Subject: Cordless work light on a tripod stand

Hello,

We supply barbers, small workshops and people who film at home. They need a rechargeable work light on a height-adjustable tripod that one person can set up without tools. We expect to sell 30,000 a year.

The light must be able to surround a chair or be thrown onto one spot. It therefore needs several light panels, each aimed separately: through at least 150 degrees from down to up, and turned sideways at least 70 degrees each way. A panel must stay where it is put. Someone will lean on one, so 10 N at its end, in any direction, must do no damage.

We want at least 1,500 lm at full output, in warm, cool or mixed light, with dimming. At a tenth of full output it should last an eight-hour day. It charges from 5 V through USB-C (plug body 12.4 x 6.5 mm), and dust and cut hair must stay out of the socket. Staff will pack it away still switched on, and that must not overheat the battery.

The stand should be at most 750 mm high when lowered and at least 1.25 m when raised. Raised, it must stay upright on a 6 degree slope and, on a level floor, must not sink when someone presses down on the top with 40 N. The whole thing should weigh no more than 1.5 kg.

Customers will also use the light without its stand. It must fit camera stands with the 1/4-20 UNC screw of ISO 1222, and cling to an upright steel surface.

It is used indoors, in dry rooms between 5 and 35 °C, where people walk past it all day.

Regards,
Product buying

The designer's answer:

**What the requests come down to**

I aim for 1.14 kg, or 11 N. With 40 N on top, the stand carries 51 N, or 17 N a foot. A panel reaches 124 mm from its hinge, so 10 N at its end makes 1.24 N·m. Eight hours at a tenth of 15 W takes 12 Wh.

**From 750 mm to 1.25 m**

One sliding tube would be simplest. At 750 mm lowered, the head, lock and foot space leave a 530 mm outer tube. Guides and end fittings use 72 mm of that, so the stand reaches only 1.21 m. I take three aluminium tubes, 29.5, 21 and 16 mm across. Their strokes of 348 and 363 mm raise the stand from 669 to 1,380 mm.

Lever clamps would stick out where people pass, so each lock is a ribbed nut round the tube. Its cone closes a split acetal collet. The cone narrows by 0.25 mm in radius per millimetre, so the nut's last 1 mm of travel closes the collet by 0.5 mm on diameter. Half a turn back frees the tube. The lower lock carries about 47 N, which needs 235 N of squeeze at a friction of 0.2.

Acetal half shells guide each inner tube's lower end, with 0.4 mm of play on diameter. A rail inside the larger tube runs between them, so the mast cannot twist when the head is unscrewed.

**Three legs that open together**

Plainly hinged legs would put 17 N at 205 mm on each hinge. That is 3.5 N·m, or some 350 N on a stop 10 mm from the rivet, and each leg would be opened separately. I add a sliding collar and a steel brace for each leg. The mast then hangs on the braces, which take more than half of that moment; the rest presses each leg's heel on the collar. Each brace pulls 32 N (17 N / sin 32°). That acts 2.2 mm off the strip's middle and bends the 8 x 1.2 mm section to about 37 MPa.

The feet touch about 230 mm from the axis, so the tipping line lies 115 mm out. The head is about 0.47 kg at 1.32 m, and the stand 0.67 kg at roughly 0.28 m. The centre of mass is then near 0.71 m, and the stand tips at about 9 degrees.

Disc springs under the leg rivets clamp the hinges, so that folded legs stay folded. I estimate a first push of about 50 N on the collar to open them.

**A head built round its battery**

Two panels leave gaps to the sides. Three cover the circle round the stand and suit a three-sided column, with one panel folding flat against each face. The column holds the battery: two 18500 cells end to end, 108 mm long with their sleeve, which would not lie in a base about 60 mm wide. They store 3.7 V x 4 Ah = 14.8 Wh.

Each panel draws 1.32 A, so three take 14.7 W at 3.7 V. It has a warm and a cool row, each of 22 emitters of 60 mA, so that either row can take the whole current. With half of it, warm or cool light alone would give at most about 880 lm. Each row has its own supply and return core and a 2 A fuse. At 1.32 A the cores lose about 0.14 V (0.5 m x 0.21 Ω/m x 1.32 A).

About two thirds of a panel's 4.9 W becomes heat. Spread over 66 cm² of aluminium at 10 W/m²K, that would warm the back by some 50 K, to 85 °C in a 35 °C room, and metal burns skin within a second from about 65 °C. A limiter on each LED board, not in the model yet, is therefore to dim the panel and hold its back below 60 °C, and the panel is moved by its plastic tip, which has a finger scoop.

**Hinges that hold, with a cable through them**

A ball joint would give both motions, but would need something else to keep the cable from winding up. I separate the motions in a zinc knuckle. The panel folds about its barrel, and its hollow spindle swivels in the hub's wall. The cable runs through the spindle, and a lug stops the swivel at 150 degrees each way, on a rib under the hub's bearing. Folding alone lifts the light no higher than level; swivelling a level panel by 150 degrees lifts it to 60 degrees above.

Screws tightened on plastic alone would lose their grip with wear, so disc springs set the friction. On each side of the fold, 105 N presses two faces with mean radii of 3.2 and 4.4 mm. Both sides together give 0.24 to 0.48 N·m at a friction of 0.15 to 0.3. The panel's weight needs 0.04 N·m. On the swivel, 120 N gives about 0.25 N·m at a friction of 0.2. Keyed bushes and washers keep these torques off the screws and nuts.

**Making 30,000 a year**

Tubes, column, legs and panel backs are 6063 aluminium, extruded or drawn, sawn and anodised. This asks for constant sections, with screw ports and slots built in. The hub, collars, root caps and lock nuts are moulded in glass-filled nylon, with draft and walls cored out where they would be thick. The lock threads are cut afterwards. The base and floor are flame-retardant PC-ABS, as they enclose the charger. The knuckles are die-cast, the braces and swivel washers stamped, and the fold bushes cold-headed.

I buy the battery, magnets, disc springs, screws, washers, swivel nuts, rivets, pins, grommets, thermal tape and the brass 1/4-20 insert.

**Order of assembly**

The leg collar and bottom collar go on the outer tube, then the legs and braces are riveted and pinned. The inner tubes go in from above, each followed by its sleeve, collet and nut, and the top plug closes the mast.

For the head, the knuckles go into the hub from outside, their washers, springs and nuts are fitted through its open top, and the panels are hung on them. A cable's 5.4 mm plug will not pass the 4.5 mm spindle bore, so its contacts are threaded loose and clicked into their housing afterwards. Hub and lid go on the column, and the battery goes in from below. Base, keypad, control board and floor follow. Three screws clamp floor, base and column together past the board, which carries none of their force. The head then screws onto the mast.

**Check against the brief**

- Set-up without tools: met, by two hand nuts and a sliding collar.
- Height: met as drawn, 669 mm lowered and 1,380 mm raised, with the panels level or folded down. The longer legs asked for below must stand flatter or have their collar higher on the tube, with braces worked out anew: merely lengthened, they would lift the lowered stand by 96 mm (250 mm x sin 22.5°) to 765 mm.
- Mass: met as modelled, about 1.14 kg. Legs 250 mm longer, as the push on a panel asks below, add some 0.24 kg (3 x 250 mm x 0.32 g/mm), so the changed stand is to be weighed, without its sand.
- 6 degree slope: met by calculation, at about 9 degrees with the panels spread evenly and about 8 with all three swung to one side; a tilt test follows.
- 40 N on top: to be tested, as the locks depend on friction and on the user's hand.
- Aiming: met. The swivel turns a level panel's light through 150 degrees, from straight down to 60 degrees above level, and the fold turns it sideways from there by up to 90 degrees each way. The cable's twist is to be tested.
- One spot or a chair: met for the spot, as one panel upright and two swivelled by 90 degrees and folded by 30 all face one way. Surrounding a chair is missed, as the panels reach only 143 mm from the mast (19 mm + 124 mm). The buyer must say whether several lights may stand round it.
- Staying put: met by calculation, with at least four times the panel's weight moment. The fold screws can be retightened from outside.
- 10 N on a panel: missed for a level push on the raised stand, which tips over at about 1 N (11 N x 115 mm / 1.37 m). It needs longer legs and a sandbag: with the feet 460 mm out, 10 N on an upright panel takes 65 N of weight (10 N x 1.49 m / 230 mm), so about 6 kg of sand, hung at the mast and not over one leg, to be proved with a 10 N pull. The buyer must say whether that may exceed the 1.5 kg, and whether feet so far out suit a room where people walk past. With the stand held, to be tested. Edgeways, 10 N bends the spindle to about 31 MPa. At the swivel stop, 193 N presses the lug on the hub at about 41 MPa.
- 1,500 lm: to be tested in warm, cool and mixed light, with the panels still cool. As either row can take the whole current, I expect about 2,200 lm at the emitters and at least a fifth less through the diffusers, so at most 1,760 lm (2,200 lm x 0.8). Warm light is to be measured by itself: warm emitters give fewer lumens per watt, and 15% fewer would use up the margin. Dimming is not shown: its key is drawn, but the circuit behind it has still to be designed.
- Eight hours at a tenth: met by calculation, 14.8 Wh / 1.5 W = 9.9 h, or about 9 h after cut-off losses.
- Packed away while lit: to be tested. The controller is to switch off at 55 °C, once its circuit exists, and the pack has its own 65 °C cut-out.
- USB-C: met for the 12.4 x 6.5 mm plug, by a 13 x 7 mm window with a plugged silicone flap. Dust is not shown to stay out, as hair can reach the socket from inside until the slits named below are covered. Charging is to be tested, as the control board's circuit is not designed yet.
- Camera stands: met, a 1/4-20 insert 8 mm long for a screw of 4.5 mm.
- Clinging to steel: to be tested. The 4.7 N head needs about 24 N of pull against sliding at a friction of 0.2, and about 28 N against tipping with the panels stretched out (4.7 N x 130 mm / 22 mm), from three 12 x 4 mm magnets.
- 5 to 35 °C: missed, as the limiter keeps the panel backs below 60 °C by dimming them. 1,500 lm warms them by about 43 K (50 K x 1,500 / 1,760), so it lasts only in rooms below about 17 °C. At 35 °C some 880 lm are left (1,760 lm x 25 K / 50 K). Ribs that carry off the heat of 1,500 lm at 25 K, on panels that still fold up and down, have to be worked out and tried. The limiter is to be tested in a 35 °C room.

I accept some weak spots. Full output lasts only about 0.9 h. Folded, the feet hang 56 mm below the bottom collar, so the light packs to 717 mm; with the head off, the stand is 561 mm. Changing a panel cable means unlatching its contacts. Nothing but the socket's window is sealed, so it must stay out of the rain. One spot I do not accept: under each knuckle, the hub's recess leaves a slit about 1 mm wide into the column, through which cut hair and metal dust can fall on the battery and the control board. A plastic film between hub and column, not drawn yet, has to cover it before release.

**Easily knocked over, dimmed by its own heat**

The model that follows has neither the longer legs and sandbag nor the ribs. Both changes hold up its release: without the first the stand could fall on someone, and without the second the light misses its 1,500 lm in a warm room. The film over the slits and the circuits must also be there before release, and the buyer's answer on the chair.

design.py (build123d, millimetres) builds the pieces and their assembly, and ends with product, the parts list, where each made piece names the folder of its shop programs. Its other words: bodies: what moves as one, the first standing still; joins: how the copies of a body hold; joints: a tree, each at 0 in the pose drawn; stops: copies that meet at the end of a range; loops: pins that close a linkage; cables: drawn only; order: each copy with the way it comes from, and how far; show: about six seconds of the product at work; limbs: a latch, tab or flap that bends as part of its piece; yearly: how many are made in a year; spec: the ratings, loads, sizes and flows of such a product. Part 1 of 2:

FILE: design.py
"""Cordless work light: three folding LED panels on a telescopic tripod."""
from math import acos, ceil, cos, degrees, radians, sin, sqrt, tan

from build123d import *


DRAFT = 0.6
SLOPE = tan(radians(DRAFT))
THIRDS = (0, 120, 240)
leg_bearing, head_bearing = -66, -100

# Disc springs to DIN 2093 clamp the friction faces of the hinges: bore, outside, thickness, height as fitted
LEG_SPRING = (3.2, 8, 0.4, 0.45)  # 0.6 high when free, 185 N once the rivet is rolled down on it
FOLD_SPRING = (3.2, 8, 0.3, 0.36)  # 0.55 high when free, 105 N as fitted
SWIVEL_SPRING = (7.2, 14, 0.35, 0.5)  # 0.8 high when free, 120 N as fitted

# Legs: x runs along a leg from its pivot
leg_slope, pivot_r, pivot_z, pin_d, pivot_hole = 22.5, 24, 91, 3, 3.2
leg_w, leg_top, leg_under = 27, 8.5, 5.5
leg_start, leg_len, foot_start, foot_len, foot_wall = 11, 206, 200, 28, 1.7
leg_wall, leg_slot, plug_cheek, plug_spigot = 2, 9.4, 3, 16
brace_at, brace_len, brace_w, brace_t, brace_r, brace_curl = 74, 94, 8, 1.2, 13, 295
brace_rise = degrees(acos((pivot_r + brace_at * cos(radians(leg_slope)) - brace_r) / brace_len))
brace_z = pivot_z - brace_at * sin(radians(leg_slope)) - brace_len * sin(radians(brace_rise))
collar_d, collar_h, collar_arch = 45, 42, (17, 14)
collar_wall, ear_r, ear_t, ear_chamfer = 2.2, 4.5, 3.5, 2.5
collar_flat, ear_out = pivot_r - leg_under, leg_w / 2 - plug_cheek
leg_seat_d, leg_seat_y = LEG_SPRING[1] + 0.3, leg_w / 2 - LEG_SPRING[3]
end_d, end_h, end_spigot, end_rim, end_screw_z, end_pin_len = 35.5, 11, 12, 3, 6, 14

# Mast
outer_d, outer_flat, outer_bore, outer_z, outer_len = 29.5, 13.7, 25, 19, 420
middle_d, middle_len, top_d, top_len, tube_wall = 21, 435, 16, 450, 1
key_w, key_h, slide_play, glue_play = 2.4, 1, 0.4, 0.2
shim_len, shim_z, peg_d, peg_pitch = 40, 22, 5, 20
flange_h, nut_gap, nut_h, flutes = 8, 1, 19, 8
spigot_len, thread_len, lock_pitch, collet_h = 16, 11, 1.5, 5
nut_mouth, collet_taper = 2.5, 0.25  # the nut's spare travel closes the collet by 0.5 on diameter
collet_slit, collet_lug, notch_play = 3, (0.9, 2.4, 1.2), 0.3  # the empty slit lets the collet close by 0.9 on diameter
lock_turn, thread_depth = 180, 0.541 * lock_pitch
lock_h = flange_h + nut_gap + nut_h
lock_lift = lock_pitch * lock_turn / 360
# Each lock: tube gripped, bore that holds the sleeve, flange, thread, nut
LOWER = dict(tube=middle_d, bore=outer_bore, flange=30, thread=27, nut=34)
UPPER = dict(tube=top_d, bore=middle_d - 2 * tube_wall, flange=23, thread=22, nut=26.5)
lower_z = outer_z + outer_len
upper_z = lower_z + lock_h + lock_lift
cap_z = upper_z + lock_h + lock_lift
cap_d, cap_h = 22, 12
stud_d, stud_pitch, stud_out, stud_neck, stud_head = 6.35, 1.27, 4.5, 6.5, (9, 2)  # 1/4-20 UNC tripod screw to ISO 1222

# Head: x points out through the front face
base_z, base_h, base_face, base_corner, base_wall, deck_t = cap_z + cap_h, 23.5, 23, 32.5, 2, 2.5
fascia_x, fascia_w, post_h, base_chamfer = 29, 31, 18, 0.8
column_face, column_corner, column_wall, column_len = 13, 20.5, 1.5, 115
port_r, port_d, screw_hole = 16, 2.3, 3.2
column_z = base_z + base_h
hub_z, hub_h, hub_wall, lid_h, lid_seat = column_z + column_len, 18, 5.4, 3.5, 1.5
floor_t, floor_seat, board_z, board_t = 2, 0.6, 10.5, 1.2
floor_rear = base_wall - base_corner  # the floor's rear flat stands back by the seat's width, as room for its gate's stub
boss_d, boss_spigot, post_d, screw_seat, screw_washer = 8, 6.8, 11, 8, (3.2, 7, 0.5)
magnet_d, magnet_h, magnet_r, insert_d, insert_len = 12, 4, 13, 8, 8
key_z, key_pitch, power_d, side_key, lamp_z, lamp_slot = 12.3, 10, 8, (5, 4.5), 18.6, (9, 1.2)
pad_x, pad_t, plunger, key_play = fascia_x - base_wall - 0.2, 1, (3.5, 2.2, 1), 0.15
plunger_x = pad_x - pad_t - plunger[2]  # each plunger stands 0.1 before its side-push switch
board_front, board_rear = plunger_x - 0.4, base_corner - base_wall - 0.4
socket_x, socket_rows, cell_x, cell_rows, cell_pitch = 14.9, (0, 19, 9.5), 1, (-10, -13.5), 4.6  # where the leads meet the control board
lamp_x, lamp_y, key_web = 22.2, 4.5, 0.55
usb_z, usb_window = 13.3, (13, 7)  # takes a USB-C plug's 12.4 x 6.5 body
tether_drop, tether_d, tether_head, flap_t, flap_tab, flap_squeeze = 8, 2.5, 4.1, 1, 3, 0.15
rear_x, flap_z = usb_z * SLOPE - base_corner, usb_z - tether_drop + tether_d
cell_d, cell_len, foam_bore, foam_t, foam_len = 19.4, 108, 18.8, 3, 70  # sleeved pack of two 18500 cells
wire_r, wire_angle, cable_d = 13.4, 40, 2.2  # four fine-stranded AWG 28 cores, 0.6 across, in a silicone jacket
cable_way = 4.6  # passes the cable with its crimped contacts, before their housing is fitted

# Panels: x runs along a panel from its fold axis, the light leaves downward
panel_w, panel_t, root_len, back_len, tip_len = 48, 12, 20, 95, 9
back_wall, window_w, cap_screw_y, cap_flange = 1.6, 28, 17.4, 2.5
strip_w, strip_t, strip_len, tape_t, lead_x = 27, 1, back_len - 0.6, 0.2, -41  # lead_x: the LED board's socket
diffuser_w, diffuser_t, slot_play, ledge_y, tongue_len = 32, 1.5, 0.3, 15, 8
catch = (6, 4, 1.5)  # a magnet in each tip meets one in the base and keeps the folded panel shut
spindle_z, neck_len, neck_w, panel_gap = 10, 6.2, 15.5, 0.15
fold_r, fold_z = column_face + panel_gap + panel_t / 2, hub_z + spindle_z
knuckle_w, fork_len = 20, 13
ear_wall, fork_wall, grommet_hole, grommet_rim = 3.2, 2, 5, (7, 1)
bush_d, bush_bore, bush_flange, bush_hex, bush_key, bush_reserve = 5.6, 3.1, (7, 1.2), 4.8, 1.3, 0.4
spindle_d, stem_d, stem_pitch, stem_flats, washer_t, stem_nut = 8, 7, 0.75, 6.3, 0.8, (10, 2)  # M7 x 0.75
stop_w, lug_in, lug_out, lug_len, swivel = 3.6, 5.6, 7.4, 2.2, 150  # stop_w: the hub's rib that stops the lug
bend_x, bend_r, stem_mouth, zinc_draft = -4.5, 3.5, 5.4, 1.5  # the cable bends over a flared mouth, and the bore's other end is countersunk
washer_x = -neck_len - hub_wall
nut_x = washer_x - washer_t - SWIVEL_SPRING[3]
stem_x, stem_end = washer_x + 0.3, nut_x - stem_nut[1] - 0.6
panel_len, strip_x, strip_z = root_len + back_len + tip_len, root_len + back_len / 2, panel_t / 2 - back_wall - tape_t
ear_y = knuckle_w / 2
bush_y = ear_y + ear_wall
spring_y = bush_y + bush_flange[1] + FOLD_SPRING[3]
fold_hole, fold_seat = bush_d + 0.1, FOLD_SPRING[1] + 0.3

UP = (Align.CENTER, Align.CENTER, Align.MIN)
DOWN = (Align.CENTER, Align.CENTER, Align.MAX)
RIGHT = (Align.MIN, Align.CENTER)


def polar(r, angle):
    return r * cos(radians(angle)), r * sin(radians(angle))


def across(x, way=1):
    """The sketch plane across x that looks along +x or -x, with z up."""
    return Plane((x, 0, 0), (0, way, 0), (way, 0, 0))


def level(z, way=1):
    """The sketch plane at height z that looks up or down."""
    return Plane((0, 0, z), (1, 0, 0), (0, 0, way))


def flanks(y):
    """The planes at y to either side that look outward."""
    return [Plane((0, side * y, 0), (1, 0, 0), (0, side, 0)) for side in (1, -1)]


def both_sides(half):
    return half + [(-x, y) for x, y in reversed(half)]


def trigon(face, corner, radius=0):
    """A triangle with cut corners, one face toward +x."""
    half = (2 * corner - face) / sqrt(3)
    with BuildSketch() as sketch:
        Polygon(*[Vector(face, y).rotate(Axis.Z, a) for a in THIRDS for y in (-half, half)], align=None)
        if radius:
            fillet(sketch.vertices(), radius)
    return sketch.sketch


def sector(r, start, angle):
    with BuildSketch() as sketch:
        with BuildLine():
            arc = CenterArc((0, 0), r, start, angle)
            Polyline(arc @ 1, (0, 0), arc @ 0)
        make_face()
    return sketch.sketch


def turned(*profile):
    """A solid of revolution about z through (r, z) points."""
    with BuildPart() as part:
        with BuildSketch(Plane.XZ):
            Polygon(*profile, align=None)
        revolve(axis=Axis.Z)
    return part.part


# ---------------------------------------------------------------- tripod
def leg_outline(grow=0):
    with BuildSketch() as sketch:
        with Locations((0, (leg_top - leg_under) / 2)):
            Rectangle(leg_w + 2 * grow, leg_top + leg_under + 2 * grow)
        fillet(sketch.vertices().group_by(Axis.Y)[-1], 5.5 + grow)
        fillet(sketch.vertices().group_by(Axis.Y)[0], 2.5 + grow)
    return sketch.sketch


def leg_section():
    with BuildSketch() as sketch:
        add(leg_outline())
        add(leg_outline(-leg_wall), mode=Mode.SUBTRACT)
        with Locations((0, -leg_under)):
            Rectangle(leg_slot, 3 * leg_wall, mode=Mode.SUBTRACT)  # the brace folds into this slot
        with Locations(*both_sides([(7, leg_top + 0.3), (leg_w / 2 + 0.2, 3.5)])):
            Circle(0.6, mode=Mode.SUBTRACT)
    return sketch.sketch


def make_leg():
    with BuildPart() as part:
        with BuildSketch(across(leg_start)):
            add(leg_section())
        extrude(amount=leg_len)
        with Locations((brace_at, 0, 0)):
            Cylinder(pivot_hole / 2, 2 * leg_w, rotation=(90, 0, 0), mode=Mode.SUBTRACT)
    return part.part


def make_leg_plug():
    """A forked cap whose cheeks are clamped on the collar's ears; its heel bears on the collar and sets the spread of the legs."""
    reach = leg_start + 10
    with BuildPart() as part:
        with BuildSketch(across(leg_start, -1)):
            add(leg_outline())
        extrude(amount=reach, taper=DRAFT)
        with BuildSketch(Plane.XZ):
            with Locations(Rot(0, 0, leg_slope)):
                with Locations((-leg_under, 0)):
                    Rectangle(40, 20, align=(Align.MIN, Align.MIN))
            Circle(leg_under - 0.2)
            Rectangle(20, 20, align=RIGHT)
        extrude(amount=leg_w, both=True, mode=Mode.INTERSECT)
        with BuildSketch(across(-10)):
            with Locations((0, leg_top - 2.5)):
                RectangleRounded(2 * (ear_out + 14 * SLOPE), 20, 1.4, align=(Align.CENTER, Align.MAX))
        extrude(amount=reach - 3, taper=DRAFT, mode=Mode.SUBTRACT)
        with BuildSketch(across(leg_start)):
            add(leg_outline(-leg_wall - glue_play / 2))
        extrude(amount=plug_spigot, taper=DRAFT)
        with BuildSketch(across(leg_start + plug_spigot, -1)):
            with Locations((0, (leg_top - leg_under) / 2 - 0.2)):
                RectangleRounded(leg_w - 8.5, 5.8, 2)
        extrude(amount=plug_spigot, taper=DRAFT, mode=Mode.SUBTRACT)
        Cylinder(pivot_hole / 2, 2 * leg_w, rotation=(90, 0, 0), mode=Mode.SUBTRACT)
        with Locations(*flanks(leg_seat_y)):  # seats for the disc springs
            Cylinder(leg_seat_d / 2, plug_cheek, align=UP, mode=Mode.SUBTRACT)
    return part.part


def make_foot():
    end, socket = foot_start + foot_len, leg_start + leg_len - foot_start
    with BuildPart() as part:
        with BuildSketch(across(foot_start)):
            add(leg_outline(foot_wall))
        extrude(amount=foot_len, taper=DRAFT)
        fillet(part.edges().group_by(Axis.X)[-1], 3)
        with BuildSketch(Plane.XZ):
            Polygon((end - 9, leg_top + 3), (end + 1, leg_top + 3), (end + 1, 3), align=None)
            with Locations(Rot(0, 0, leg_slope) * Pos(0, -pivot_z)):  # the sole lies flat on the floor
                Rectangle(600, 20, align=(Align.CENTER, Align.MAX))
        extrude(amount=leg_w, both=True, mode=Mode.SUBTRACT)
        with BuildSketch(Plane.XZ):
            Polygon((foot_start + 7, leg_top + 3), (foot_start + 8, leg_top + 0.9), (end - 8, leg_top + 0.7), (end, 2), (end, leg_top + 3), align=None)
        groove = extrude(amount=0.8, both=True, mode=Mode.PRIVATE)
        with Locations(*[(0, y, 0) for y in (-7.5, -2.5, 2.5, 7.5)]):
            add(groove, mode=Mode.SUBTRACT)
        with BuildSketch(across(foot_start)):
            add(leg_outline(-0.25))
        extrude(amount=socket, mode=Mode.SUBTRACT)
        with BuildSketch(across(foot_start + socket)):
            with Locations((0, 0.4)):
                RectangleRounded(leg_w - 3, 8, 2)
        extrude(amount=7, taper=3, mode=Mode.SUBTRACT)
    return part.part


def make_brace():
    """A strip with an eye curled at each end."""
    eye = pivot_hole / 2
    with BuildPart() as part:
        with BuildSketch(Plane.XZ):
            add(sector(eye + brace_t, -90, -brace_curl))
            with Locations((brace_len, 0)):
                add(sector(eye + brace_t, -90, brace_curl))
            with Locations((0, 0), (brace_len, 0)):
                Circle(eye, mode=Mode.SUBTRACT)
            with Locations((0, -eye)):
                Rectangle(brace_len, brace_t, align=(Align.MIN, Align.MAX))
        extrude(amount=brace_w / 2, both=True)
    return part.part


def three_flats(d, flat):
    """A circle with a flat toward each leg."""
    with BuildSketch() as sketch:
        Circle(d / 2)
        with PolarLocations(flat, 3):
            Rectangle(d, d, align=RIGHT, mode=Mode.SUBTRACT)
    return sketch.sketch


def collar_arches():
    with BuildPart() as part:
        with BuildSketch(level(-ear_r)):
            with PolarLocations(outer_flat - 1, 3, 60):
                Rectangle(collar_d / 4, collar_arch[0], align=RIGHT)
        extrude(amount=collar_arch[1], taper=1)
    return part.part


def make_leg_collar(drilled=True):
    """Slides on the outer tube by its deck and six ribs; z = 0 is at the leg pivots."""
    top = collar_h - ear_r
    with BuildPart() as ears:
        with BuildSketch(level(-ear_r)):
            with Locations((collar_flat - 1.5, 0)):
                Rectangle(leg_under + ear_r + 1.5, 2 * ear_out, align=RIGHT)
        extrude(amount=2 * ear_r, taper=DRAFT)
        chamfer(ears.edges().group_by(Axis.Z)[0].filter_by(Axis.X), ear_chamfer)  # a folded leg's cheeks bear round the rivet, not at their stiff roots
        with BuildSketch(Plane.XZ):
            with Locations((pivot_r, 0)):
                Rectangle(2 * ear_r, 2 * ear_r, align=(Align.MIN, Align.MIN))
                Circle(ear_r + 0.05, mode=Mode.SUBTRACT)
        extrude(amount=leg_w, both=True, mode=Mode.SUBTRACT)
        with BuildSketch(level(ear_r, -1)):  # leaves two ears, and two webs between them that take the springs' force
            with Locations((pivot_r + ear_r - collar_wall, 0)):
                Rectangle(3 * ear_r, 2 * (ear_out - ear_t), align=(Align.MAX, Align.CENTER))
        extrude(amount=2 * ear_r - collar_wall, taper=DRAFT, mode=Mode.SUBTRACT)
        if drilled:  # in place of side cores
            with Locations((pivot_r, 0, 0)):
                Cylinder(pivot_hole / 2, leg_w, rotation=(90, 0, 0), mode=Mode.SUBTRACT)
    with BuildPart() as part:
        with BuildSketch(level(-ear_r)) as outline:
            add(three_flats(collar_d, collar_flat + 0.1))
            fillet(outline.vertices(), 6)
        extrude(amount=collar_h, taper=DRAFT)
        chamfer(part.edges().group_by(Axis.Z)[-1], 0.8)
        inside = three_flats(collar_d - 2 * collar_wall, collar_flat - collar_wall)
        with BuildSketch(level(-ear_r)):
            add(inside)
        extrude(amount=collar_h - 4.5, taper=DRAFT, mode=Mode.SUBTRACT)
        with BuildSketch(level(top, -1)):
            add(three_flats(collar_d - 2 * collar_wall - 2, collar_flat - collar_wall - 0.4))
        extrude(amount=2.5, taper=3, mode=Mode.SUBTRACT)
        with BuildSketch(level(top - 4, -1)):  # ribs
            with PolarLocations(outer_flat - 1, 3):
                Rectangle(collar_flat - outer_flat, 2.2, align=RIGHT)
            with PolarLocations(outer_flat - 1, 3, 60):
                Rectangle(collar_d / 2 - outer_flat, 2.2, align=RIGHT)
        extrude(amount=collar_h - 4, taper=DRAFT)
        with BuildSketch(level(-ear_r)):
            play = slide_play / 2 + (collar_h - 2.5) * SLOPE
            add(three_flats(outer_d + 2 * play, outer_flat + play))
        extrude(amount=collar_h, taper=DRAFT, mode=Mode.SUBTRACT)
        add(collar_arches(), mode=Mode.SUBTRACT)
        with PolarLocations(0, 3):
            add(ears.part)
    return part.part


def make_bottom_collar(drilled=True):
    """Closes the outer tube and carries the braces; z = 0 is the tube's end."""
    r, spigot = end_d / 2, (outer_bore - slide_play) / 2
    with BuildPart() as part:
        add(turned((0, -end_h), (r - 1.6, -end_h), (r - 0.6, -end_h + 1), (r - 0.5, -end_rim), (r - 0.05, -end_rim), (r, 0), (spigot, 0),
                   (spigot - end_spigot * SLOPE, end_spigot), (spigot - 2.5, end_spigot), (spigot - 2.7, 0), (0, 0)))
        with BuildSketch(level(-end_h)):  # cored from below
            add(trigon(brace_r - 4.6, r - 2.8, 1))
        extrude(amount=end_h - 2, taper=DRAFT, mode=Mode.SUBTRACT)
        with BuildSketch(level(-end_h)):  # flat seats for the pins' drill
            with PolarLocations(brace_r - 2.1, 3), GridLocations(1, end_pin_len + 8.4, 1, 2):
                Rectangle(8, 8, align=RIGHT)
        extrude(amount=end_h - end_rim, taper=DRAFT, mode=Mode.SUBTRACT)
        with BuildSketch(level(-end_h)):
            with PolarLocations(brace_r - 3.4, 3):
                Rectangle(10, brace_w + 0.6, align=RIGHT)
        extrude(amount=end_h - 2, taper=DRAFT, mode=Mode.SUBTRACT)
        with PolarLocations(outer_flat, 3):
            Box(10, brace_w + 0.4, 4, align=(Align.MIN, Align.CENTER, Align.MAX), mode=Mode.SUBTRACT)
        with BuildSketch(level(end_spigot, -1)):
            with Locations((spigot, 0)):
                Rectangle(2 * key_h + 0.6, key_w + 0.5)
        extrude(amount=end_spigot, taper=DRAFT, mode=Mode.SUBTRACT)
        with BuildSketch():  # boss for the screw through the tube
            with Locations((1 - spigot, 0)):
                Rectangle(6.5, 6.4, align=RIGHT)
        extrude(amount=end_spigot - 2, taper=1)
        if drilled:  # in place of side cores
            with Locations((0, 0, brace_z - outer_z)), PolarLocations(brace_r, 3):
                Cylinder(pin_d / 2, end_pin_len + 2, rotation=(90, 0, 0), mode=Mode.SUBTRACT)
            with Locations((-spigot, 0, end_screw_z)):
                Cylinder(port_d / 2, 17, rotation=(0, 90, 0), mode=Mode.SUBTRACT)
    return part.part


# ---------------------------------------------------------------- mast
def outer_section():
    with BuildSketch() as sketch:
        add(three_flats(outer_d, outer_flat))
        with Locations(*[polar(outer_d / 2 + 0.1, a + 60 + side) for a in THIRDS for side in (-13, 13)]):
            Circle(0.7, mode=Mode.SUBTRACT)
        Circle(outer_bore / 2, mode=Mode.SUBTRACT)
        with Locations((outer_bore / 2 - key_h, 0)):  # key for the shims
            Rectangle(key_h + 0.5, key_w, align=RIGHT)
    return sketch.sketch


def make_outer_tube():
    with BuildPart() as part:
        extrude(outer_section(), outer_len)
        with Locations((-outer_d / 2, 0, end_screw_z)):
            Cylinder(screw_hole / 2, 8, rotation=(0, 90, 0), mode=Mode.SUBTRACT)
    return part.part


def inner_section(d, keyed):
    with BuildSketch() as sketch:
        Circle(d / 2)
        Circle(d / 2 - tube_wall, mode=Mode.SUBTRACT)
        if keyed:
            with Locations((d / 2 - tube_wall - key_h, 0)):
                Rectangle(key_h + 0.5, key_w, align=RIGHT)
    return sketch.sketch


def inner_tube(d, length, keyed):
    with BuildPart() as part:
        extrude(inner_section(d, keyed), length)
        with Locations((0, 0, shim_z - peg_pitch / 2), (0, 0, shim_z + peg_pitch / 2)):
            Cylinder(peg_d / 2, 2 * d, rotation=(90, 0, 0), mode=Mode.SUBTRACT)
    return part.part


def make_middle_tube():
    return inner_tube(middle_d, middle_len, keyed=True)


def make_top_tube():
    return inner_tube(top_d, top_len, keyed=False)


def make_shim(lock):
    """A half shell pegged into an inner tube; the key of the tube round it runs between two of them"""
    r, edge = lock["tube"] / 2, key_w / 2 + 0.15
    with BuildPart() as part:
        Cylinder((lock["bore"] - slide_play) / 2, shim_len)
        Cylinder(r, shim_len, mode=Mode.SUBTRACT)
        with BuildSketch(Plane((0, edge, 0), (1, 0, 0), (0, 1, 0))):
            Rectangle(2 * lock["bore"], shim_len)
        extrude(amount=lock["bore"], taper=DRAFT, mode=Mode.INTERSECT)
        with Locations(*[(0, r - tube_wall + 0.1, z) for z in (-peg_pitch / 2, peg_pitch / 2)]):
            Cylinder(peg_d / 2 - 0.15, tube_wall + 0.4, rotation=(-90, 0, 0), align=UP)
    return part.part

def make_sleeve(lock):
    """Bonded into a tube's top, which is at z = 0; the nut runs on its thread."""
    bore, spigot, top = (lock["tube"] + slide_play) / 2, (lock["bore"] - glue_play) / 2, flange_h + thread_len
    flange, thread = lock["flange"] / 2, lock["thread"] / 2
    with BuildPart() as part:
        add(turned((bore, 0), (bore + spigot_len * SLOPE, -spigot_len), (spigot - spigot_len * SLOPE, -spigot_len), (spigot, 0), (flange, 0),
                   (flange - 0.15, flange_h), (thread, flange_h), (thread, top - 1), (thread - 1, top), (bore + top * SLOPE, top)))
        with BuildSketch(level(-spigot_len)):
            with Locations((spigot, 0)):
                Rectangle(6, key_w + 0.6)
        extrude(amount=spigot_len, taper=DRAFT, mode=Mode.SUBTRACT)
        with BuildSketch(level(top)):  # stands in the collet's notch, inside the nut's cone at its full travel
            with Locations((bore + 0.25, 0)):
                Rectangle(*collet_lug[:2], align=RIGHT)
        extrude(amount=collet_lug[2], taper=1)
    return part.part


def collet_r(lock, z):
    """The radius of the cone between collet and nut, z above the collet's foot."""
    return lock["tube"] / 2 + 2.1 - collet_taper * z


def make_collet(lock):
    """A split cone, drawn as its nut squeezes it on the tube"""
    r = lock["tube"] / 2 - 0.02
    with BuildPart() as part:
        add(turned((r, 0), (collet_r(lock, 0), 0), (collet_r(lock, collet_h), collet_h), (r, collet_h)))
        with BuildSketch(level(collet_h, -1)):
            Rectangle(lock["tube"], collet_slit, align=(Align.MAX, Align.CENTER))
        extrude(amount=collet_h, taper=DRAFT, mode=Mode.SUBTRACT)
        with BuildSketch():  # the notch for the sleeve's lug lies opposite the slit
            Rectangle(lock["tube"], collet_lug[1] + notch_play, align=RIGHT)
        extrude(amount=collet_lug[2] + notch_play, taper=1, mode=Mode.SUBTRACT)
    return part.part


def make_nut(lock):
    r, thread, seat = lock["nut"] / 2, lock["thread"] / 2, thread_len - nut_gap
    with BuildPart() as part:
        add(turned((thread + 0.3, 0), (r - 0.6, 0), (r, 1.5), (r - 0.15, nut_h - 3.5), (r - 1, nut_h - 1.3), (r - 2.8, nut_h), (lock["tube"] / 2 + 0.5, nut_h),
                   (collet_r(lock, collet_h + nut_gap), thread_len + collet_h), (collet_r(lock, 2), seat + 2), (thread - thread_depth, seat + 2),
                   (thread - thread_depth, thread_len), (thread, thread_len), (thread, nut_mouth), (thread + 0.2, nut_mouth - 0.3)))
        with BuildSketch(level(nut_h, -1)):
            with PolarLocations(r + 4.2, flutes):
                Circle(5)
        extrude(amount=nut_h - 3, taper=DRAFT, mode=Mode.SUBTRACT)
    return part.part

def make_top_plug():
    """Bonded into the top tube, whose end is at z = 0; the head seats on its face."""
    r, spigot, hole = cap_d / 2, top_d / 2 - tube_wall - glue_play / 2, stud_neck / 2
    with BuildPart() as part:
        add(turned((hole, 0), (4.8, 0), (5, -spigot_len), (spigot - spigot_len * SLOPE, -spigot_len), (spigot, 0), (r, 0), (r - 0.2, cap_h),
                   (r - 2, cap_h), (r - 2.2, 2.5), (6.4, 2.5), (6.2, cap_h), (stud_d / 2, cap_h), (stud_d / 2, cap_h - 1.5), (hole, cap_h - 2)))
    return part.part


def make_stud():
    """The top plug is moulded round its knurled neck"""
    (d, h), neck, r, top = stud_head, stud_neck / 2, stud_d / 2, cap_h + stud_out
    with BuildPart() as part:
        add(turned((0, -h), (d / 2, -h), (d / 2, 0), (neck, 0), (neck, cap_h - 2), (r, cap_h - 1.5), (r, top - 0.8), (r - 0.8, top), (0, top)))
    return part.part


# ---------------------------------------------------------------- head
def ports():
    return PolarLocations(port_r, 3, 60)


def base_outline(inset=0):
    with BuildSketch() as sketch:
        add(trigon(base_face - inset, base_corner - inset))
        x, y, side = fascia_x - inset, fascia_w / 2 - 0.4 * inset, fascia_x - base_face
        Polygon((0, -y), (x - side, -y - side), (x, -y), (x, y), (x - side, y + side), (0, y), align=None)
        fillet(sketch.vertices(), 1.5)
    return sketch.sketch


def key_faces(grow=0, lamp=True):
    """Mode key, power key and dimmer key, and the charge lamp above them."""
    with BuildSketch() as sketch:
        with Locations((0, key_z)):
            Circle(power_d / 2 + grow)
        with Locations((-key_pitch, key_z), (key_pitch, key_z)):
            RectangleRounded(side_key[0] + 2 * grow, side_key[1] + 2 * grow, 1)
        if lamp:
            with Locations((0, lamp_z)):
                SlotOverall(lamp_slot[0] + 2 * grow, lamp_slot[1] + 2 * grow)
    return sketch.sketch


def usb_face(grow=0):
    with BuildSketch() as sketch:
        with Locations((0, usb_z)):
            RectangleRounded(usb_window[0] + 2 * grow, usb_window[1] + 2 * grow, 2 + grow)
    return sketch.sketch


def port_faces():
    with BuildSketch() as sketch:
        add(usb_face())
        with Locations((0, usb_z - tether_drop)):
            Circle(tether_d / 2)
    return sketch.sketch


def make_base():
    """The folded panels' tips stand just over its deck, between three corner posts."""
    rim = base_corner - base_h * SLOPE
    with BuildPart() as post:
        with BuildSketch(level(base_h)):
            half = [(column_corner + 0.15, 1.1), (24, 1.1), (29.8, 2.7), (rim - 0.5, 6), (rim, 6)]
            Polygon(*[(x, -y) for x, y in half], *reversed(half), align=None)
        extrude(amount=post_h, taper=1)
        with BuildSketch(Plane.XZ):
            Polygon((column_corner + 1, base_h + post_h), (base_corner - 3, base_h + 7), (base_corner, base_h + 7), (base_corner, base_h + post_h), align=None)
        extrude(amount=10, both=True, mode=Mode.SUBTRACT)
    with BuildPart() as part:
        extrude(base_outline(), base_h, taper=DRAFT)
        chamfer(part.edges().group_by(Axis.Z)[0], base_chamfer)
        with BuildSketch(Plane.XZ):  # bevel over the keys
            Polygon((fascia_x - 4.5, base_h), (fascia_x, base_h - 2.2), (fascia_x, base_h), align=None)
        extrude(amount=base_corner, both=True, mode=Mode.SUBTRACT)
        with PolarLocations(0, 3, 60):
            add(post.part)
        extrude(base_outline(base_wall), base_h - deck_t, taper=DRAFT, mode=Mode.SUBTRACT)
        extrude(base_outline(base_wall - floor_seat), floor_t, taper=DRAFT, mode=Mode.SUBTRACT)  # the floor's seat
        for d, foot in ((boss_d, board_z + board_t + 0.1), (boss_spigot, board_z)):  # bosses pass through the board and stand on the floor's posts
            with Locations((0, 0, foot)), ports():
                Cone(d / 2, d / 2 + 0.1, base_h - deck_t - foot, align=UP)
        with ports():
            Cone(screw_hole / 2 + 0.3, screw_hole / 2, base_h, align=UP, mode=Mode.SUBTRACT)
        with BuildSketch(level(base_h, -1)):  # ways for the leads
            Circle(5)
            with PolarLocations(wire_r - 1.6, 3, -wire_angle):
                SlotOverall(cable_way + 1.4, cable_d + 0.6)
        extrude(amount=deck_t, mode=Mode.SUBTRACT)
        with BuildSketch(level(base_h, -1)):
            with PolarLocations(fold_r, 3):
                Rectangle(catch[1] + glue_play, catch[0] + glue_play)
        extrude(amount=catch[2], mode=Mode.SUBTRACT)
        with BuildSketch(across(fascia_x, -1)):
            add(key_faces(key_play))
        extrude(amount=base_wall + 0.5, mode=Mode.SUBTRACT)
        with BuildSketch(across(-base_corner)):
            add(port_faces())
        extrude(amount=base_wall + 0.5, mode=Mode.SUBTRACT)
    return part.part


def make_floor():
    """Closes the base and carries the tripod insert, the magnets and the board"""
    with BuildPart() as part:
        extrude(base_outline(base_wall - floor_seat + 0.1), floor_t, taper=DRAFT)
        split(bisect_by=Plane((floor_rear, 0, 0), z_dir=(1, 0, -SLOPE)))
        with BuildSketch(level(floor_t)):
            with ports():
                Circle(post_d / 2)
        extrude(amount=board_z - floor_t, taper=1)
        with BuildSketch(level(floor_t)):
            Circle(insert_d / 2 + 3)
        extrude(amount=insert_len + 2 - floor_t, taper=1)
        with BuildSketch(level(floor_t)):
            with PolarLocations(port_r / 2, 3, 60):
                Rectangle(port_r - 6, 1.6)
            with Locations((pad_x - pad_t, 0)):  # holds the keypad's lower edge to the wall
                Rectangle(1.6, fascia_w - 5, align=(Align.MAX, Align.CENTER))
        extrude(amount=5, taper=1)
        with BuildSketch(level(floor_t)):
            with PolarLocations(magnet_r, 3):
                Circle(magnet_d / 2 + 1.4)
        extrude(amount=magnet_h + 1.5 - floor_t, taper=1)
        with PolarLocations(magnet_r, 3):
            Cone((magnet_d + glue_play) / 2 + magnet_h * SLOPE, (magnet_d + glue_play) / 2, magnet_h, align=UP, mode=Mode.SUBTRACT)
        Cone(insert_d / 2 + 0.04, insert_d / 2 - 0.05, insert_len + 0.5, align=UP, mode=Mode.SUBTRACT)
        with ports():
            Cone(screw_washer[1] / 2 + 0.3, screw_washer[1] / 2 + 0.15, screw_seat, align=UP, mode=Mode.SUBTRACT)
            Cylinder(screw_hole / 2, board_z, align=UP, mode=Mode.SUBTRACT)
    return part.part


def make_keypad():
    with BuildPart() as part:
        with BuildSketch(across(pad_x, -1)):
            with Locations((0, (floor_t + base_h - deck_t) / 2)):
                RectangleRounded(fascia_w - 2.5, base_h - deck_t - floor_t, 1)
        extrude(amount=pad_t)
        with BuildSketch(across(pad_x)):
            add(key_faces())
        extrude(amount=base_wall + 0.8, taper=1)
        with BuildSketch(across(pad_x - pad_t, -1)):  # plungers reach over the board's edge to the switches
            with Locations((0, board_z + board_t + 0.2)), GridLocations(key_pitch, 1, 3, 1):
                Rectangle(*plunger[:2], align=(Align.CENTER, Align.MIN))
        extrude(amount=plunger[2], taper=1)
        with BuildSketch(across(pad_x - pad_t)):  # each key hangs in a thin web
            add(key_faces(1.2, lamp=False))
            add(key_faces(lamp=False), mode=Mode.SUBTRACT)
        extrude(amount=pad_t - key_web, mode=Mode.SUBTRACT)
        with BuildSketch(Plane.XZ.offset(-lamp_y)):  # a rib leads the charge lamp's light up to its bar
            foot, top = board_z + board_t + 1.2, lamp_z + lamp_slot[1]
            Polygon((pad_x, top), (pad_x - pad_t, top), (lamp_x - 1, top - 4), (lamp_x - 1, foot), (lamp_x + 1, foot), (pad_x - pad_t, top - 3.5), (pad_x, top - 3.5), align=None)
        extrude(amount=0.8, both=True)
    return part.part


def make_port_flap():
    """A hollow plug with a lead-in seals the USB-C window; it has a pull tab, and hangs on its headed peg"""
    peg_z, top = usb_z - tether_drop, usb_z + usb_window[1] / 2 + 1
    with BuildPart() as part:
        with BuildSketch(across(rear_x, -1)):
            add(usb_face(1))
            with Locations((0, peg_z + 2)):
                SlotOverall(9, 5, rotation=90)
        extrude(amount=flap_t)
        with BuildSketch(across(rear_x - flap_t, -1)):
            with Locations((0, top - 0.8)):
                SlotOverall(8, 1.5)
        extrude(amount=flap_tab, taper=2)
        with BuildSketch(across(rear_x)):
            add(usb_face(flap_squeeze))
        extrude(amount=base_wall)
        chamfer(part.edges().group_by(Axis.X)[-1], 0.5)
        with BuildSketch(across(rear_x)):
            add(usb_face(-1))
        extrude(amount=base_wall, mode=Mode.SUBTRACT)
        with Locations(across(rear_x) * Pos(0, peg_z)):
            add(turned((0, 0), (tether_d / 2, 0), (tether_d / 2, base_wall + 0.1), (tether_head / 2, base_wall + 0.1), (tether_head / 2, base_wall + 1), (0.8, base_wall + 3), (0, base_wall + 3)))
    return part.part


def control_outline():
    with BuildSketch() as sketch:
        add(trigon(base_face - base_wall - 0.7, board_rear))
        Rectangle(board_front, fascia_w - 3, align=RIGHT)
        fillet(sketch.vertices(), 1)
        with ports():
            Circle(boss_spigot / 2 + 0.1, mode=Mode.SUBTRACT)
    return sketch.sketch


def make_control_board():
    with BuildPart() as part:
        extrude(control_outline(), board_t)
    return part.part


def column_section():
    with BuildSketch() as sketch:
        add(trigon(column_face, column_corner, 1.5))
        add(trigon(column_face - column_wall, port_r + 1, 1), mode=Mode.SUBTRACT)
        with ports():
            Circle(port_d / 2 + column_wall)
            Circle(port_d / 2, mode=Mode.SUBTRACT)
            Rectangle(4, port_d / 2, align=(Align.MAX, Align.CENTER), mode=Mode.SUBTRACT)
        with PolarLocations(column_face + 0.3, 3):
            with Locations((0, -13), (0, 13)):
                Circle(0.6, mode=Mode.SUBTRACT)
    return sketch.sketch


def make_column():
    with BuildPart() as part:
        extrude(column_section(), column_len)
    return part.part


def make_cell_sleeve():
    with BuildPart() as part:
        Cylinder(foam_bore / 2 + foam_t, foam_len, align=UP)
        Hole(foam_bore / 2)
    return part.part


def hub_recess():
    """The knuckle's lug swings round a collar that keeps the bearing whole, and stops on the rib under it; the mould opens up and down from the spindle"""
    collar, back = lug_in - 0.2, column_face - lug_len - 0.3
    with BuildPart() as part:
        for pull in (1, -1):
            with BuildSketch(level(spindle_z, pull)):
                with Locations((back, 0)):
                    Rectangle(hub_wall, 2 * lug_out + 1.2, align=RIGHT)
            extrude(amount=hub_h, taper=-1)
        with BuildSketch(across(column_face + hub_wall, -1)):
            with Locations((0, spindle_z)):
                Circle(collar)
                Polygon(*both_sides([(stop_w / 2 + (lug_in + y) * SLOPE, y) for y in (-2 * spindle_z, 0)]), align=None)
        extrude(amount=2 * hub_wall, mode=Mode.SUBTRACT)
    return part.part


def make_hub(drilled=True):
    """Each wall is a knuckle's bearing, clamped between its neck and its washer."""
    inner = fold_r + washer_x + (spindle_z + SWIVEL_SPRING[1] / 2) * SLOPE
    with BuildPart() as part:
        extrude(trigon(column_face, column_corner, 1.5), hub_h, taper=DRAFT)
        extrude(trigon(inner, port_r - 2.7, 1), hub_h, taper=DRAFT, mode=Mode.SUBTRACT)
        with PolarLocations(0, 3):
            add(hub_recess(), mode=Mode.SUBTRACT)
        with ports():
            Cone(screw_hole / 2 + 0.1, screw_hole / 2 - 0.08, hub_h, align=UP, mode=Mode.SUBTRACT)
        if drilled:  # in place of side cores
            with Locations((0, 0, spindle_z)), PolarLocations(column_face - hub_wall / 2, 3):
                Cylinder(spindle_d / 2, hub_wall + 1, rotation=(0, 90, 0), mode=Mode.SUBTRACT)
    return part.part


def make_lid():
    with BuildPart() as part:
        extrude(trigon(column_face - hub_h * SLOPE, column_corner - hub_h * SLOPE, 1.5), lid_h, taper=DRAFT)
        chamfer(part.edges().group_by(Axis.Z)[-1], 0.8)
        with BuildSketch(level(lid_h, -1)):
            add(trigon(9.2, 11.8, 1))
            add(trigon(7.8, 10.4, 0.6), mode=Mode.SUBTRACT)
        extrude(amount=1, mode=Mode.SUBTRACT)
        extrude(trigon(6.5, 9, 1), 1.3, taper=3, mode=Mode.SUBTRACT)
        with Locations((0, 0, lid_h)), ports():
            CounterBoreHole(screw_hole / 2, 2.95, lid_h - lid_seat)
    return part.part


# ---------------------------------------------------------------- panels
def cable_mouth():
    """The way through the knuckle: its flared slot lets the cable follow the fold on a radius of 4.6"""
    r = panel_t / 2
    with BuildPart() as part:
        with BuildSketch(across(bend_x)):
            Rectangle(2 * (r - bend_r) + 0.2, 4 * r)
        extrude(amount=r - bend_x + 1, taper=-zinc_draft)
        with BuildSketch(Plane.XZ):
            with Locations((bend_x, r), (bend_x, -r)):
                Circle(bend_r)
            Polygon((bend_x, r), (bend_x + bend_r, r), (bend_x, r + 2 * bend_r), align=None)
            mirror(about=Plane.XZ)
        extrude(amount=r, both=True, mode=Mode.SUBTRACT)
        with Locations(across(stem_end)):
            Cone(cable_way / 2 - 0.05, r - bend_r, bend_x - stem_end, align=UP)
    return part.part


def stem_section(play=0):
    with BuildSketch() as sketch:
        Circle((stem_d + play) / 2)
        Rectangle(stem_flats + play, 2 * stem_d, mode=Mode.INTERSECT)
    return sketch.sketch


def make_knuckle(tapped=True):
    """A tee: the panel folds about its barrel (y), and it swivels on its hollow spindle (x)."""
    r = panel_t / 2
    with BuildPart() as part:
        Cylinder(r, knuckle_w, rotation=(90, 0, 0))
        with BuildSketch(across(0, -1)):
            SlotOverall(neck_w, panel_t - 0.3)
        extrude(amount=neck_len, taper=zinc_draft)
        lean = radians(180 - swivel)
        with BuildSketch(across(bend_x + bend_r, -1)):  # stop lug, splayed so that its flank lies flat on the hub's rib
            Polygon(*both_sides([((z * sin(lean) - stop_w / 2 + 0.12) / cos(lean), z) for z in (lug_in - 0.2, lug_out + 0.15)]), align=None)
        extrude(amount=neck_len + lug_len + bend_x + bend_r, taper=zinc_draft)
        with BuildSketch(across(-neck_len, -1)):  # journal, and a threaded end with two flats
            Circle(spindle_d / 2 - 0.015)
        extrude(amount=-neck_len - stem_x, taper=DRAFT)
        with BuildSketch(across(stem_x, -1)):
            add(stem_section())
        extrude(amount=stem_x - stem_end)
        add(cable_mouth(), mode=Mode.SUBTRACT)
        with BuildSketch(*flanks(ear_y)):  # sockets that key the fold bushes
            RegularPolygon(bush_hex / 2 + 0.03, 6, major_radius=False)
        extrude(amount=-bush_key - bush_reserve, mode=Mode.SUBTRACT)
        if tapped:
            Cylinder(1.5, knuckle_w, rotation=(90, 0, 0), mode=Mode.SUBTRACT)  # M3
            with Locations(across(stem_end)):
                Cone(stem_mouth / 2, stem_mouth / 2 - 1, 1, align=UP, mode=Mode.SUBTRACT)
    return part.part


def make_swivel_washer():
    """Keyed to the spindle: it rubs on the hub, so that no torque reaches the nut"""
    with BuildPart() as part:
        with BuildSketch():
            Circle(SWIVEL_SPRING[1] / 2)
            add(stem_section(0.1), mode=Mode.SUBTRACT)
        extrude(amount=washer_t)
    return part.part


def make_fold_bush():
    """Keyed to the knuckle: the ear turns on it and rubs under its flange, so that no torque reaches the screw"""
    with BuildPart() as part:
        Cylinder(bush_flange[0] / 2, bush_flange[1], align=UP)
        Cylinder(bush_d / 2, ear_wall - bush_reserve, align=DOWN)
        with BuildSketch():
            RegularPolygon(bush_hex / 2, 6, major_radius=False)
        extrude(amount=-ear_wall - bush_key)
        Hole(bush_bore / 2)
    return part.part


def panel_outline():
    y, z = panel_w / 2, panel_t / 2
    with BuildSketch() as sketch:
        Polygon(*both_sides([(y - 4.5, -z), (y, -1.5), (y, 2), (y - 7, z)]), align=None)
        fillet(sketch.vertices(), 2)
    return sketch.sketch


def back_section():
    z, slot = panel_t / 2, diffuser_w / 2 + 0.2
    over_lip = -z + 1.3
    over_diffuser = over_lip + diffuser_t + slot_play
    with BuildSketch() as voids:
        Polygon((17.4, 4.25), (22.7, 1.2), (22.7, -1), (19, over_lip), (17.4, over_lip), align=None)
        with Locations((cap_screw_y, 0)):
            Circle(2.1, mode=Mode.SUBTRACT)
        mirror(about=Plane.YZ)
    with BuildSketch() as sketch:
        add(panel_outline())
        Polygon(*both_sides([(window_w / 2, -z), (window_w / 2, over_lip), (slot, over_lip), (slot, over_diffuser), (ledge_y, over_diffuser),
                             (ledge_y, z - back_wall)]), align=None, mode=Mode.SUBTRACT)
        add(voids.sketch, mode=Mode.SUBTRACT)
        with GridLocations(2 * cap_screw_y, 1, 2, 1):  # open screw ports
            Circle(0.85, mode=Mode.SUBTRACT)
        Rectangle(2 * cap_screw_y, 0.9, mode=Mode.SUBTRACT)
        with Locations(*both_sides([(11, z + 0.25), (14, z + 0.25)])):
            Circle(0.6, mode=Mode.SUBTRACT)
    return sketch.sketch


def make_panel_back():
    with BuildPart() as part:
        with BuildSketch(across(root_len)):
            add(back_section())
        extrude(amount=back_len)
    return part.part


def make_root_cap():
    """A fork round the knuckle; its hollow ears take the cap screws and the fold screws."""
    r, y = panel_t / 2, panel_w / 2
    ear_in = bush_y - r * SLOPE
    with BuildPart() as part:
        with BuildSketch(across(root_len, -1)):
            add(panel_outline())
        extrude(amount=root_len + r, taper=DRAFT)
        with BuildSketch(Plane.XZ):
            with Locations((0.3, 0)):
                Circle(r)
                Rectangle(2 * root_len, 3 * r, align=RIGHT)
        extrude(amount=y + 1, both=True, mode=Mode.INTERSECT)
        with BuildSketch():
            Polygon((-r, y - 2), (-r + 2, y), (-r, y), align=None)
            mirror(about=Plane.XZ)
        extrude(amount=r, both=True, mode=Mode.SUBTRACT)
        with BuildSketch(across(-r)):
            Rectangle(knuckle_w + 3 * r * SLOPE, 3 * r)
        extrude(amount=r + fork_len, taper=DRAFT, mode=Mode.SUBTRACT)
        with BuildSketch(across(fork_len, -1)):  # a floor under the cable
            with Locations((0, -r + 1.1)):
                Rectangle(2 * ear_y + 1, 2)
        extrude(amount=4, taper=DRAFT)
        with BuildSketch(across(-r)) as hollow:
            Polygon((ear_in, -4.3), (18.3, -4.3), (21.8, -0.7), (21.8, 0.9), (16.3, 4.3), (ear_in, 4.3), align=None)
            fillet(hollow.vertices(), 0.8)
            mirror(about=Plane.YZ)
        extrude(amount=r + root_len - cap_flange, taper=DRAFT, mode=Mode.SUBTRACT)
        with BuildSketch(across(root_len, -1)):
            RectangleRounded(knuckle_w + 2, panel_t - 4, 1)
        extrude(amount=root_len - fork_len - fork_wall, taper=1, mode=Mode.SUBTRACT)
        with Locations(across(fork_len)):
            Cylinder(grommet_hole / 2, fork_wall, align=UP, mode=Mode.SUBTRACT)
        with Locations(across(root_len)), GridLocations(2 * cap_screw_y, 1, 2, 1):
            Cylinder(1.2, cap_flange, align=DOWN, mode=Mode.SUBTRACT)
        Cylinder(fold_hole / 2, panel_w, rotation=(90, 0, 0), mode=Mode.SUBTRACT)
        with Locations(*flanks(cap_screw_y - 1)):
            Cylinder(fold_seat / 2, y, align=UP, mode=Mode.SUBTRACT)
    return part.part


def make_tip_cap():
    """Two tongues are bonded into the back; the magnet in its end holds the folded panel to the base."""
    start, z, depth = panel_len - tip_len, panel_t / 2, tip_len - catch[2] - 1.5
    with BuildPart() as part:
        with BuildSketch(across(start)):
            add(panel_outline())
        extrude(amount=tip_len, taper=1)
        chamfer(part.edges().group_by(Axis.X)[-1], 0.6)
        with BuildSketch(across(panel_len, -1)):
            Polygon(*both_sides([(window_w / 2 + 1, -z - 1), (window_w / 2 - 1.5, -z + 1.4)]), align=None)
        extrude(amount=tip_len, taper=1, mode=Mode.SUBTRACT)
        with BuildSketch(Plane.XZ):  # finger scoop
            Polygon((panel_len - 4, z), (panel_len, z - 2.6), (panel_len, z), align=None)
        extrude(amount=13, both=True, mode=Mode.SUBTRACT)
        with BuildSketch(across(start)) as hollow:
            Polygon(*both_sides([(19.5, -3.1), (22, -0.7), (22, 0.9), (17.3, 3.6)]), align=None)
            fillet(hollow.vertices(), 0.8)
        extrude(amount=depth, taper=1, mode=Mode.SUBTRACT)
        with BuildSketch(across(start + depth, -1)):  # tongues
            with GridLocations(2 * ledge_y - 2, 1, 2, 1):
                Rectangle(1.8, 5.6)
        extrude(amount=depth + tongue_len, taper=DRAFT)
        with BuildSketch(across(start + depth, -1)):
            with GridLocations(2 * ledge_y - 2, 1, 2, 1):
                Rectangle(1.9, 9)
        extrude(amount=depth, taper=DRAFT)
        with BuildSketch(across(panel_len, -1)):
            Rectangle(catch[0] + glue_play, catch[1] + glue_play)
        extrude(amount=catch[2], mode=Mode.SUBTRACT)
    return part.part


def make_led_board():
    with BuildPart() as part:
        Box(strip_len, strip_w, strip_t, align=UP)
    return part.part


def make_diffuser():
    with BuildPart() as part:
        Box(strip_len, diffuser_w, diffuser_t, align=UP)
    return part.part


# ---------------------------------------------------------------- bought parts
def pan_screw(d, length, head_d, head_h, tip):
    with BuildPart() as part:
        add(turned((0, -length), (d / 2 - 0.4 * tip - 0.1, -length), (d / 2, tip - length), (d / 2, 0), (head_d / 2, 0), (head_d / 2, head_h / 2), (head_d / 3, head_h), (0, head_h)))
        with BuildSketch(level(head_h, -1)):
            Rectangle(d, d / 4)
            Rectangle(d / 4, d)
        extrude(amount=head_h * 0.6, mode=Mode.SUBTRACT)
    return part.part

def ring(bore, d, h):
    return turned((bore / 2, 0), (d / 2, 0), (d / 2, h), (bore / 2, h))


def disc_spring(bore, d, t, h):
    return turned((bore / 2, h - t), (d / 2, 0), (d / 2, t), (bore / 2, h))


def make_brace_pin():
    return turned((0, 0), (pin_d / 2, 0), (pin_d / 2, end_pin_len / 2), (pin_d / 2 + 0.025, end_pin_len), (0, end_pin_len))


def make_swivel_nut():
    with BuildPart() as part:
        with BuildSketch():
            RegularPolygon(stem_nut[0] / 2, 6, major_radius=False, rotation=30)
            Circle(stem_d / 2, mode=Mode.SUBTRACT)
        extrude(amount=stem_nut[1])
    return part.part


def make_rivet():
    with BuildPart() as part:
        add(turned((0, 1.8), (1.6, 1.3), (2.6, 0), (pin_d / 2, 0), (pin_d / 2, -leg_w), (2.6, -leg_w), (1.6, -leg_w - 1.3), (0, -leg_w - 1.8)))
    return part.part


def make_grommet():
    """Slit to go over the cable, which it grips; it closes the panel"""
    bore, r, rim, t = cable_d / 2, grommet_hole / 2, grommet_rim[0] / 2, grommet_rim[1]
    return turned((bore, -t), (rim - 0.4, -t), (rim, 0), (r, 0), (r, fork_wall), (rim, fork_wall), (rim, fork_wall + t), (bore, fork_wall + t))


# ---------------------------------------------------------------- places
STAND, HEAD = Rot(0, 0, leg_bearing), Rot(0, 0, head_bearing)
BASE = HEAD * Pos(0, 0, base_z)
SPOKES = [Rot(0, 0, leg_bearing + a) for a in THIRDS]
LEGS = [s * Pos(pivot_r, 0, pivot_z) * Rot(0, leg_slope, 0) for s in SPOKES]
BRACES = [s * Pos(brace_r, 0, brace_z) * Rot(0, -brace_rise, 0) for s in SPOKES]
FACES = [Rot(0, 0, head_bearing + a) for a in THIRDS]
PORTS = [f * Rot(0, 0, 60) * Pos(port_r, 0, 0) for f in FACES]
PANELS = [f * Pos(fold_r, 0, fold_z) for f in FACES]
SIDES = [p * Rot(side, 0, 0) for p in PANELS for side in (-90, 90)]  # z points out along the fold axis
ALONG, AGAINST, SIDEWAYS, OVER = Rot(0, 90, 0), Rot(0, -90, 0), Rot(-90, 0, 0), Rot(180, 0, 0)
INWARD = across(0, -1).location

middle_z, top_z = upper_z - middle_len, cap_z - top_len

if __name__ == "__main__":
    leg, plug, foot, brace, rivet = make_leg(), make_leg_plug(), make_foot(), make_brace(), make_rivet()
    back, root, tip, knuckle, bush = make_panel_back(), make_root_cap(), make_tip_cap(), make_knuckle(), make_fold_bush()
    led_board, diffuser, lower_shim, upper_shim = make_led_board(), make_diffuser(), make_shim(LOWER), make_shim(UPPER)
    long_screw, lid_screw = pan_screw(2.9, 25, 5.5, 2.4, 2.3), pan_screw(2.9, 32, 5.5, 2.4, 2.3)
    cap_screw, fold_screw = pan_screw(2.2, 9.5, 4.2, 1.8, 1.8), pan_screw(3, 12, 5.6, 2.4, 0.4)
    leg_spring, fold_spring, swivel_spring = disc_spring(*LEG_SPRING), disc_spring(*FOLD_SPRING), disc_spring(*SWIVEL_SPRING)
    swivel_washer, swivel_nut, washer, pin = make_swivel_washer(), make_swivel_nut(), ring(*screw_washer), make_brace_pin()
    grommet, tape = make_grommet(), Box(strip_len, strip_w, tape_t, align=UP)
    magnet, catch_magnet = Cylinder(magnet_d / 2, magnet_h, align=UP), Box(catch[1], catch[0], catch[2], align=DOWN)
    assembly = Compound(children=[
        STAND * Pos(0, 0, outer_z) * make_outer_tube(),  # Outer tube-1
        STAND * Pos(0, 0, outer_z) * make_bottom_collar(),  # Bottom collar-1
        STAND * Pos(-outer_d / 2, 0, outer_z + end_screw_z) * AGAINST * pan_screw(2.9, 9.5, 5.5, 2.4, 2.3),  # Collar screw-1
        STAND * Pos(0, 0, pivot_z) * make_leg_collar(),  # Leg collar-1
        *[p * leg for p in LEGS],  # Leg
        *[p * plug for p in LEGS],  # Leg plug
        *[p * foot for p in LEGS],  # Foot
        *[p * brace for p in BRACES],  # Brace
        *[p * Pos(x, leg_w / 2, 0) * SIDEWAYS * rivet for x in (0, brace_at) for p in LEGS],  # Rivet
        *[p * Rot(side, 0, 0) * Pos(0, 0, leg_seat_y) * leg_spring for p in LEGS for side in (-90, 90)],  # Leg spring
        *[p * Pos(0, -end_pin_len / 2, 0) * SIDEWAYS * pin for p in BRACES],  # Brace pin
        STAND * Pos(0, 0, middle_z) * make_middle_tube(),  # Middle tube-1
        *[STAND * Pos(0, 0, middle_z + shim_z) * Rot(0, 0, a) * lower_shim for a in (0, 180)],  # Lower shim
        STAND * Pos(0, 0, lower_z) * make_sleeve(LOWER),  # Lower sleeve-1
        STAND * Pos(0, 0, lower_z + flange_h + thread_len) * make_collet(LOWER),  # Lower collet-1
        STAND * Pos(0, 0, lower_z + flange_h + nut_gap) * make_nut(LOWER),  # Lower nut-1
        STAND * Pos(0, 0, top_z) * make_top_tube(),  # Top tube-1
        *[STAND * Pos(0, 0, top_z + shim_z) * Rot(0, 0, a) * upper_shim for a in (0, 180)],  # Upper shim
        STAND * Pos(0, 0, upper_z) * make_sleeve(UPPER),  # Upper sleeve-1
        STAND * Pos(0, 0, upper_z + flange_h + thread_len) * make_collet(UPPER),  # Upper collet-1
        STAND * Pos(0, 0, upper_z + flange_h + nut_gap) * make_nut(UPPER),  # Upper nut-1
        Pos(0, 0, cap_z) * make_top_plug(),  # Top plug-1
        Pos(0, 0, cap_z) * make_stud(),  # Stud-1
        BASE * make_base(),  # Base-1
        BASE * make_floor(),  # Floor-1
        BASE * turned((stud_d / 2, 0), (insert_d / 2 + 0.07, 0), (insert_d / 2 - 0.015, insert_len), (stud_d / 2, insert_len)),  # Tripod insert-1
        *[f * Pos(magnet_r, 0, base_z) * magnet for f in FACES],  # Magnet
        BASE * make_keypad(),  # Keypad-1
        BASE * make_port_flap(),  # Port flap-1
        BASE * Pos(0, 0, board_z) * make_control_board(),  # Control board-1
        HEAD * Pos(0, 0, column_z) * make_column(),  # Column-1
        Pos(0, 0, column_z) * Cylinder(cell_d / 2, cell_len, align=UP),  # Battery-1
        Pos(0, 0, column_z + (cell_len - foam_len) / 2) * make_cell_sleeve(),  # Cell sleeve-1
        HEAD * Pos(0, 0, hub_z) * make_hub(),  # Hub-1
        HEAD * Pos(0, 0, hub_z + hub_h) * make_lid(),  # Lid-1
        *[p * Pos(0, 0, base_z + screw_seat) * OVER * washer for p in PORTS],  # Column washer
        *[p * Pos(0, 0, base_z + screw_seat - screw_washer[2]) * OVER * long_screw for p in PORTS],  # Column screw
        *[p * Pos(0, 0, hub_z + hub_h + lid_seat) * lid_screw for p in PORTS],  # Lid screw
        *[p * knuckle for p in PANELS],  # Knuckle
        *[p * Pos(washer_x, 0, 0) * INWARD * swivel_washer for p in PANELS],  # Swivel washer
        *[p * Pos(washer_x - washer_t, 0, 0) * INWARD * swivel_spring for p in PANELS],  # Swivel spring
        *[p * Pos(nut_x, 0, 0) * INWARD * swivel_nut for p in PANELS],  # Swivel nut
        *[s * Pos(0, 0, bush_y) * bush for s in SIDES],  # Fold bush
        *[s * Pos(0, 0, spring_y) * Rot(turn, 0, 0) * fold_spring for turn in (180, 0) for s in SIDES],  # Fold spring
        *[s * Pos(0, 0, spring_y + FOLD_SPRING[3]) * fold_screw for s in SIDES],  # Fold screw
        *[p * Pos(fork_len, 0, 0) * ALONG * grommet for p in PANELS],  # Grommet
        *[p * root for p in PANELS],  # Root cap
        *[p * back for p in PANELS],  # Panel back
        *[p * tip for p in PANELS],  # Tip cap
        *[p * Pos(strip_x, 0, strip_z) * tape for p in PANELS],  # Heat tape
        *[p * Pos(strip_x, 0, strip_z) * OVER * led_board for p in PANELS],  # LED board
        *[p * Pos(strip_x, 0, 1.3 - panel_t / 2) * diffuser for p in PANELS],  # Diffuser
        *[p * Pos(root_len - cap_flange, y, 0) * AGAINST * cap_screw for p in PANELS for y in (-cap_screw_y, cap_screw_y)],  # Root screw
        *[p * Pos(panel_len, 0, 0) * ALONG * catch_magnet for p in PANELS],  # Catch magnet
        *[f * Pos(fold_r, 0, column_z) * catch_magnet for f in FACES],  # Catch magnet
    ])


# ---------------------------------------------------------------- product
def at(place, x=0, y=0, z=0):
    return [round(v, 3) for v in (place * Pos(x, y, z)).position]
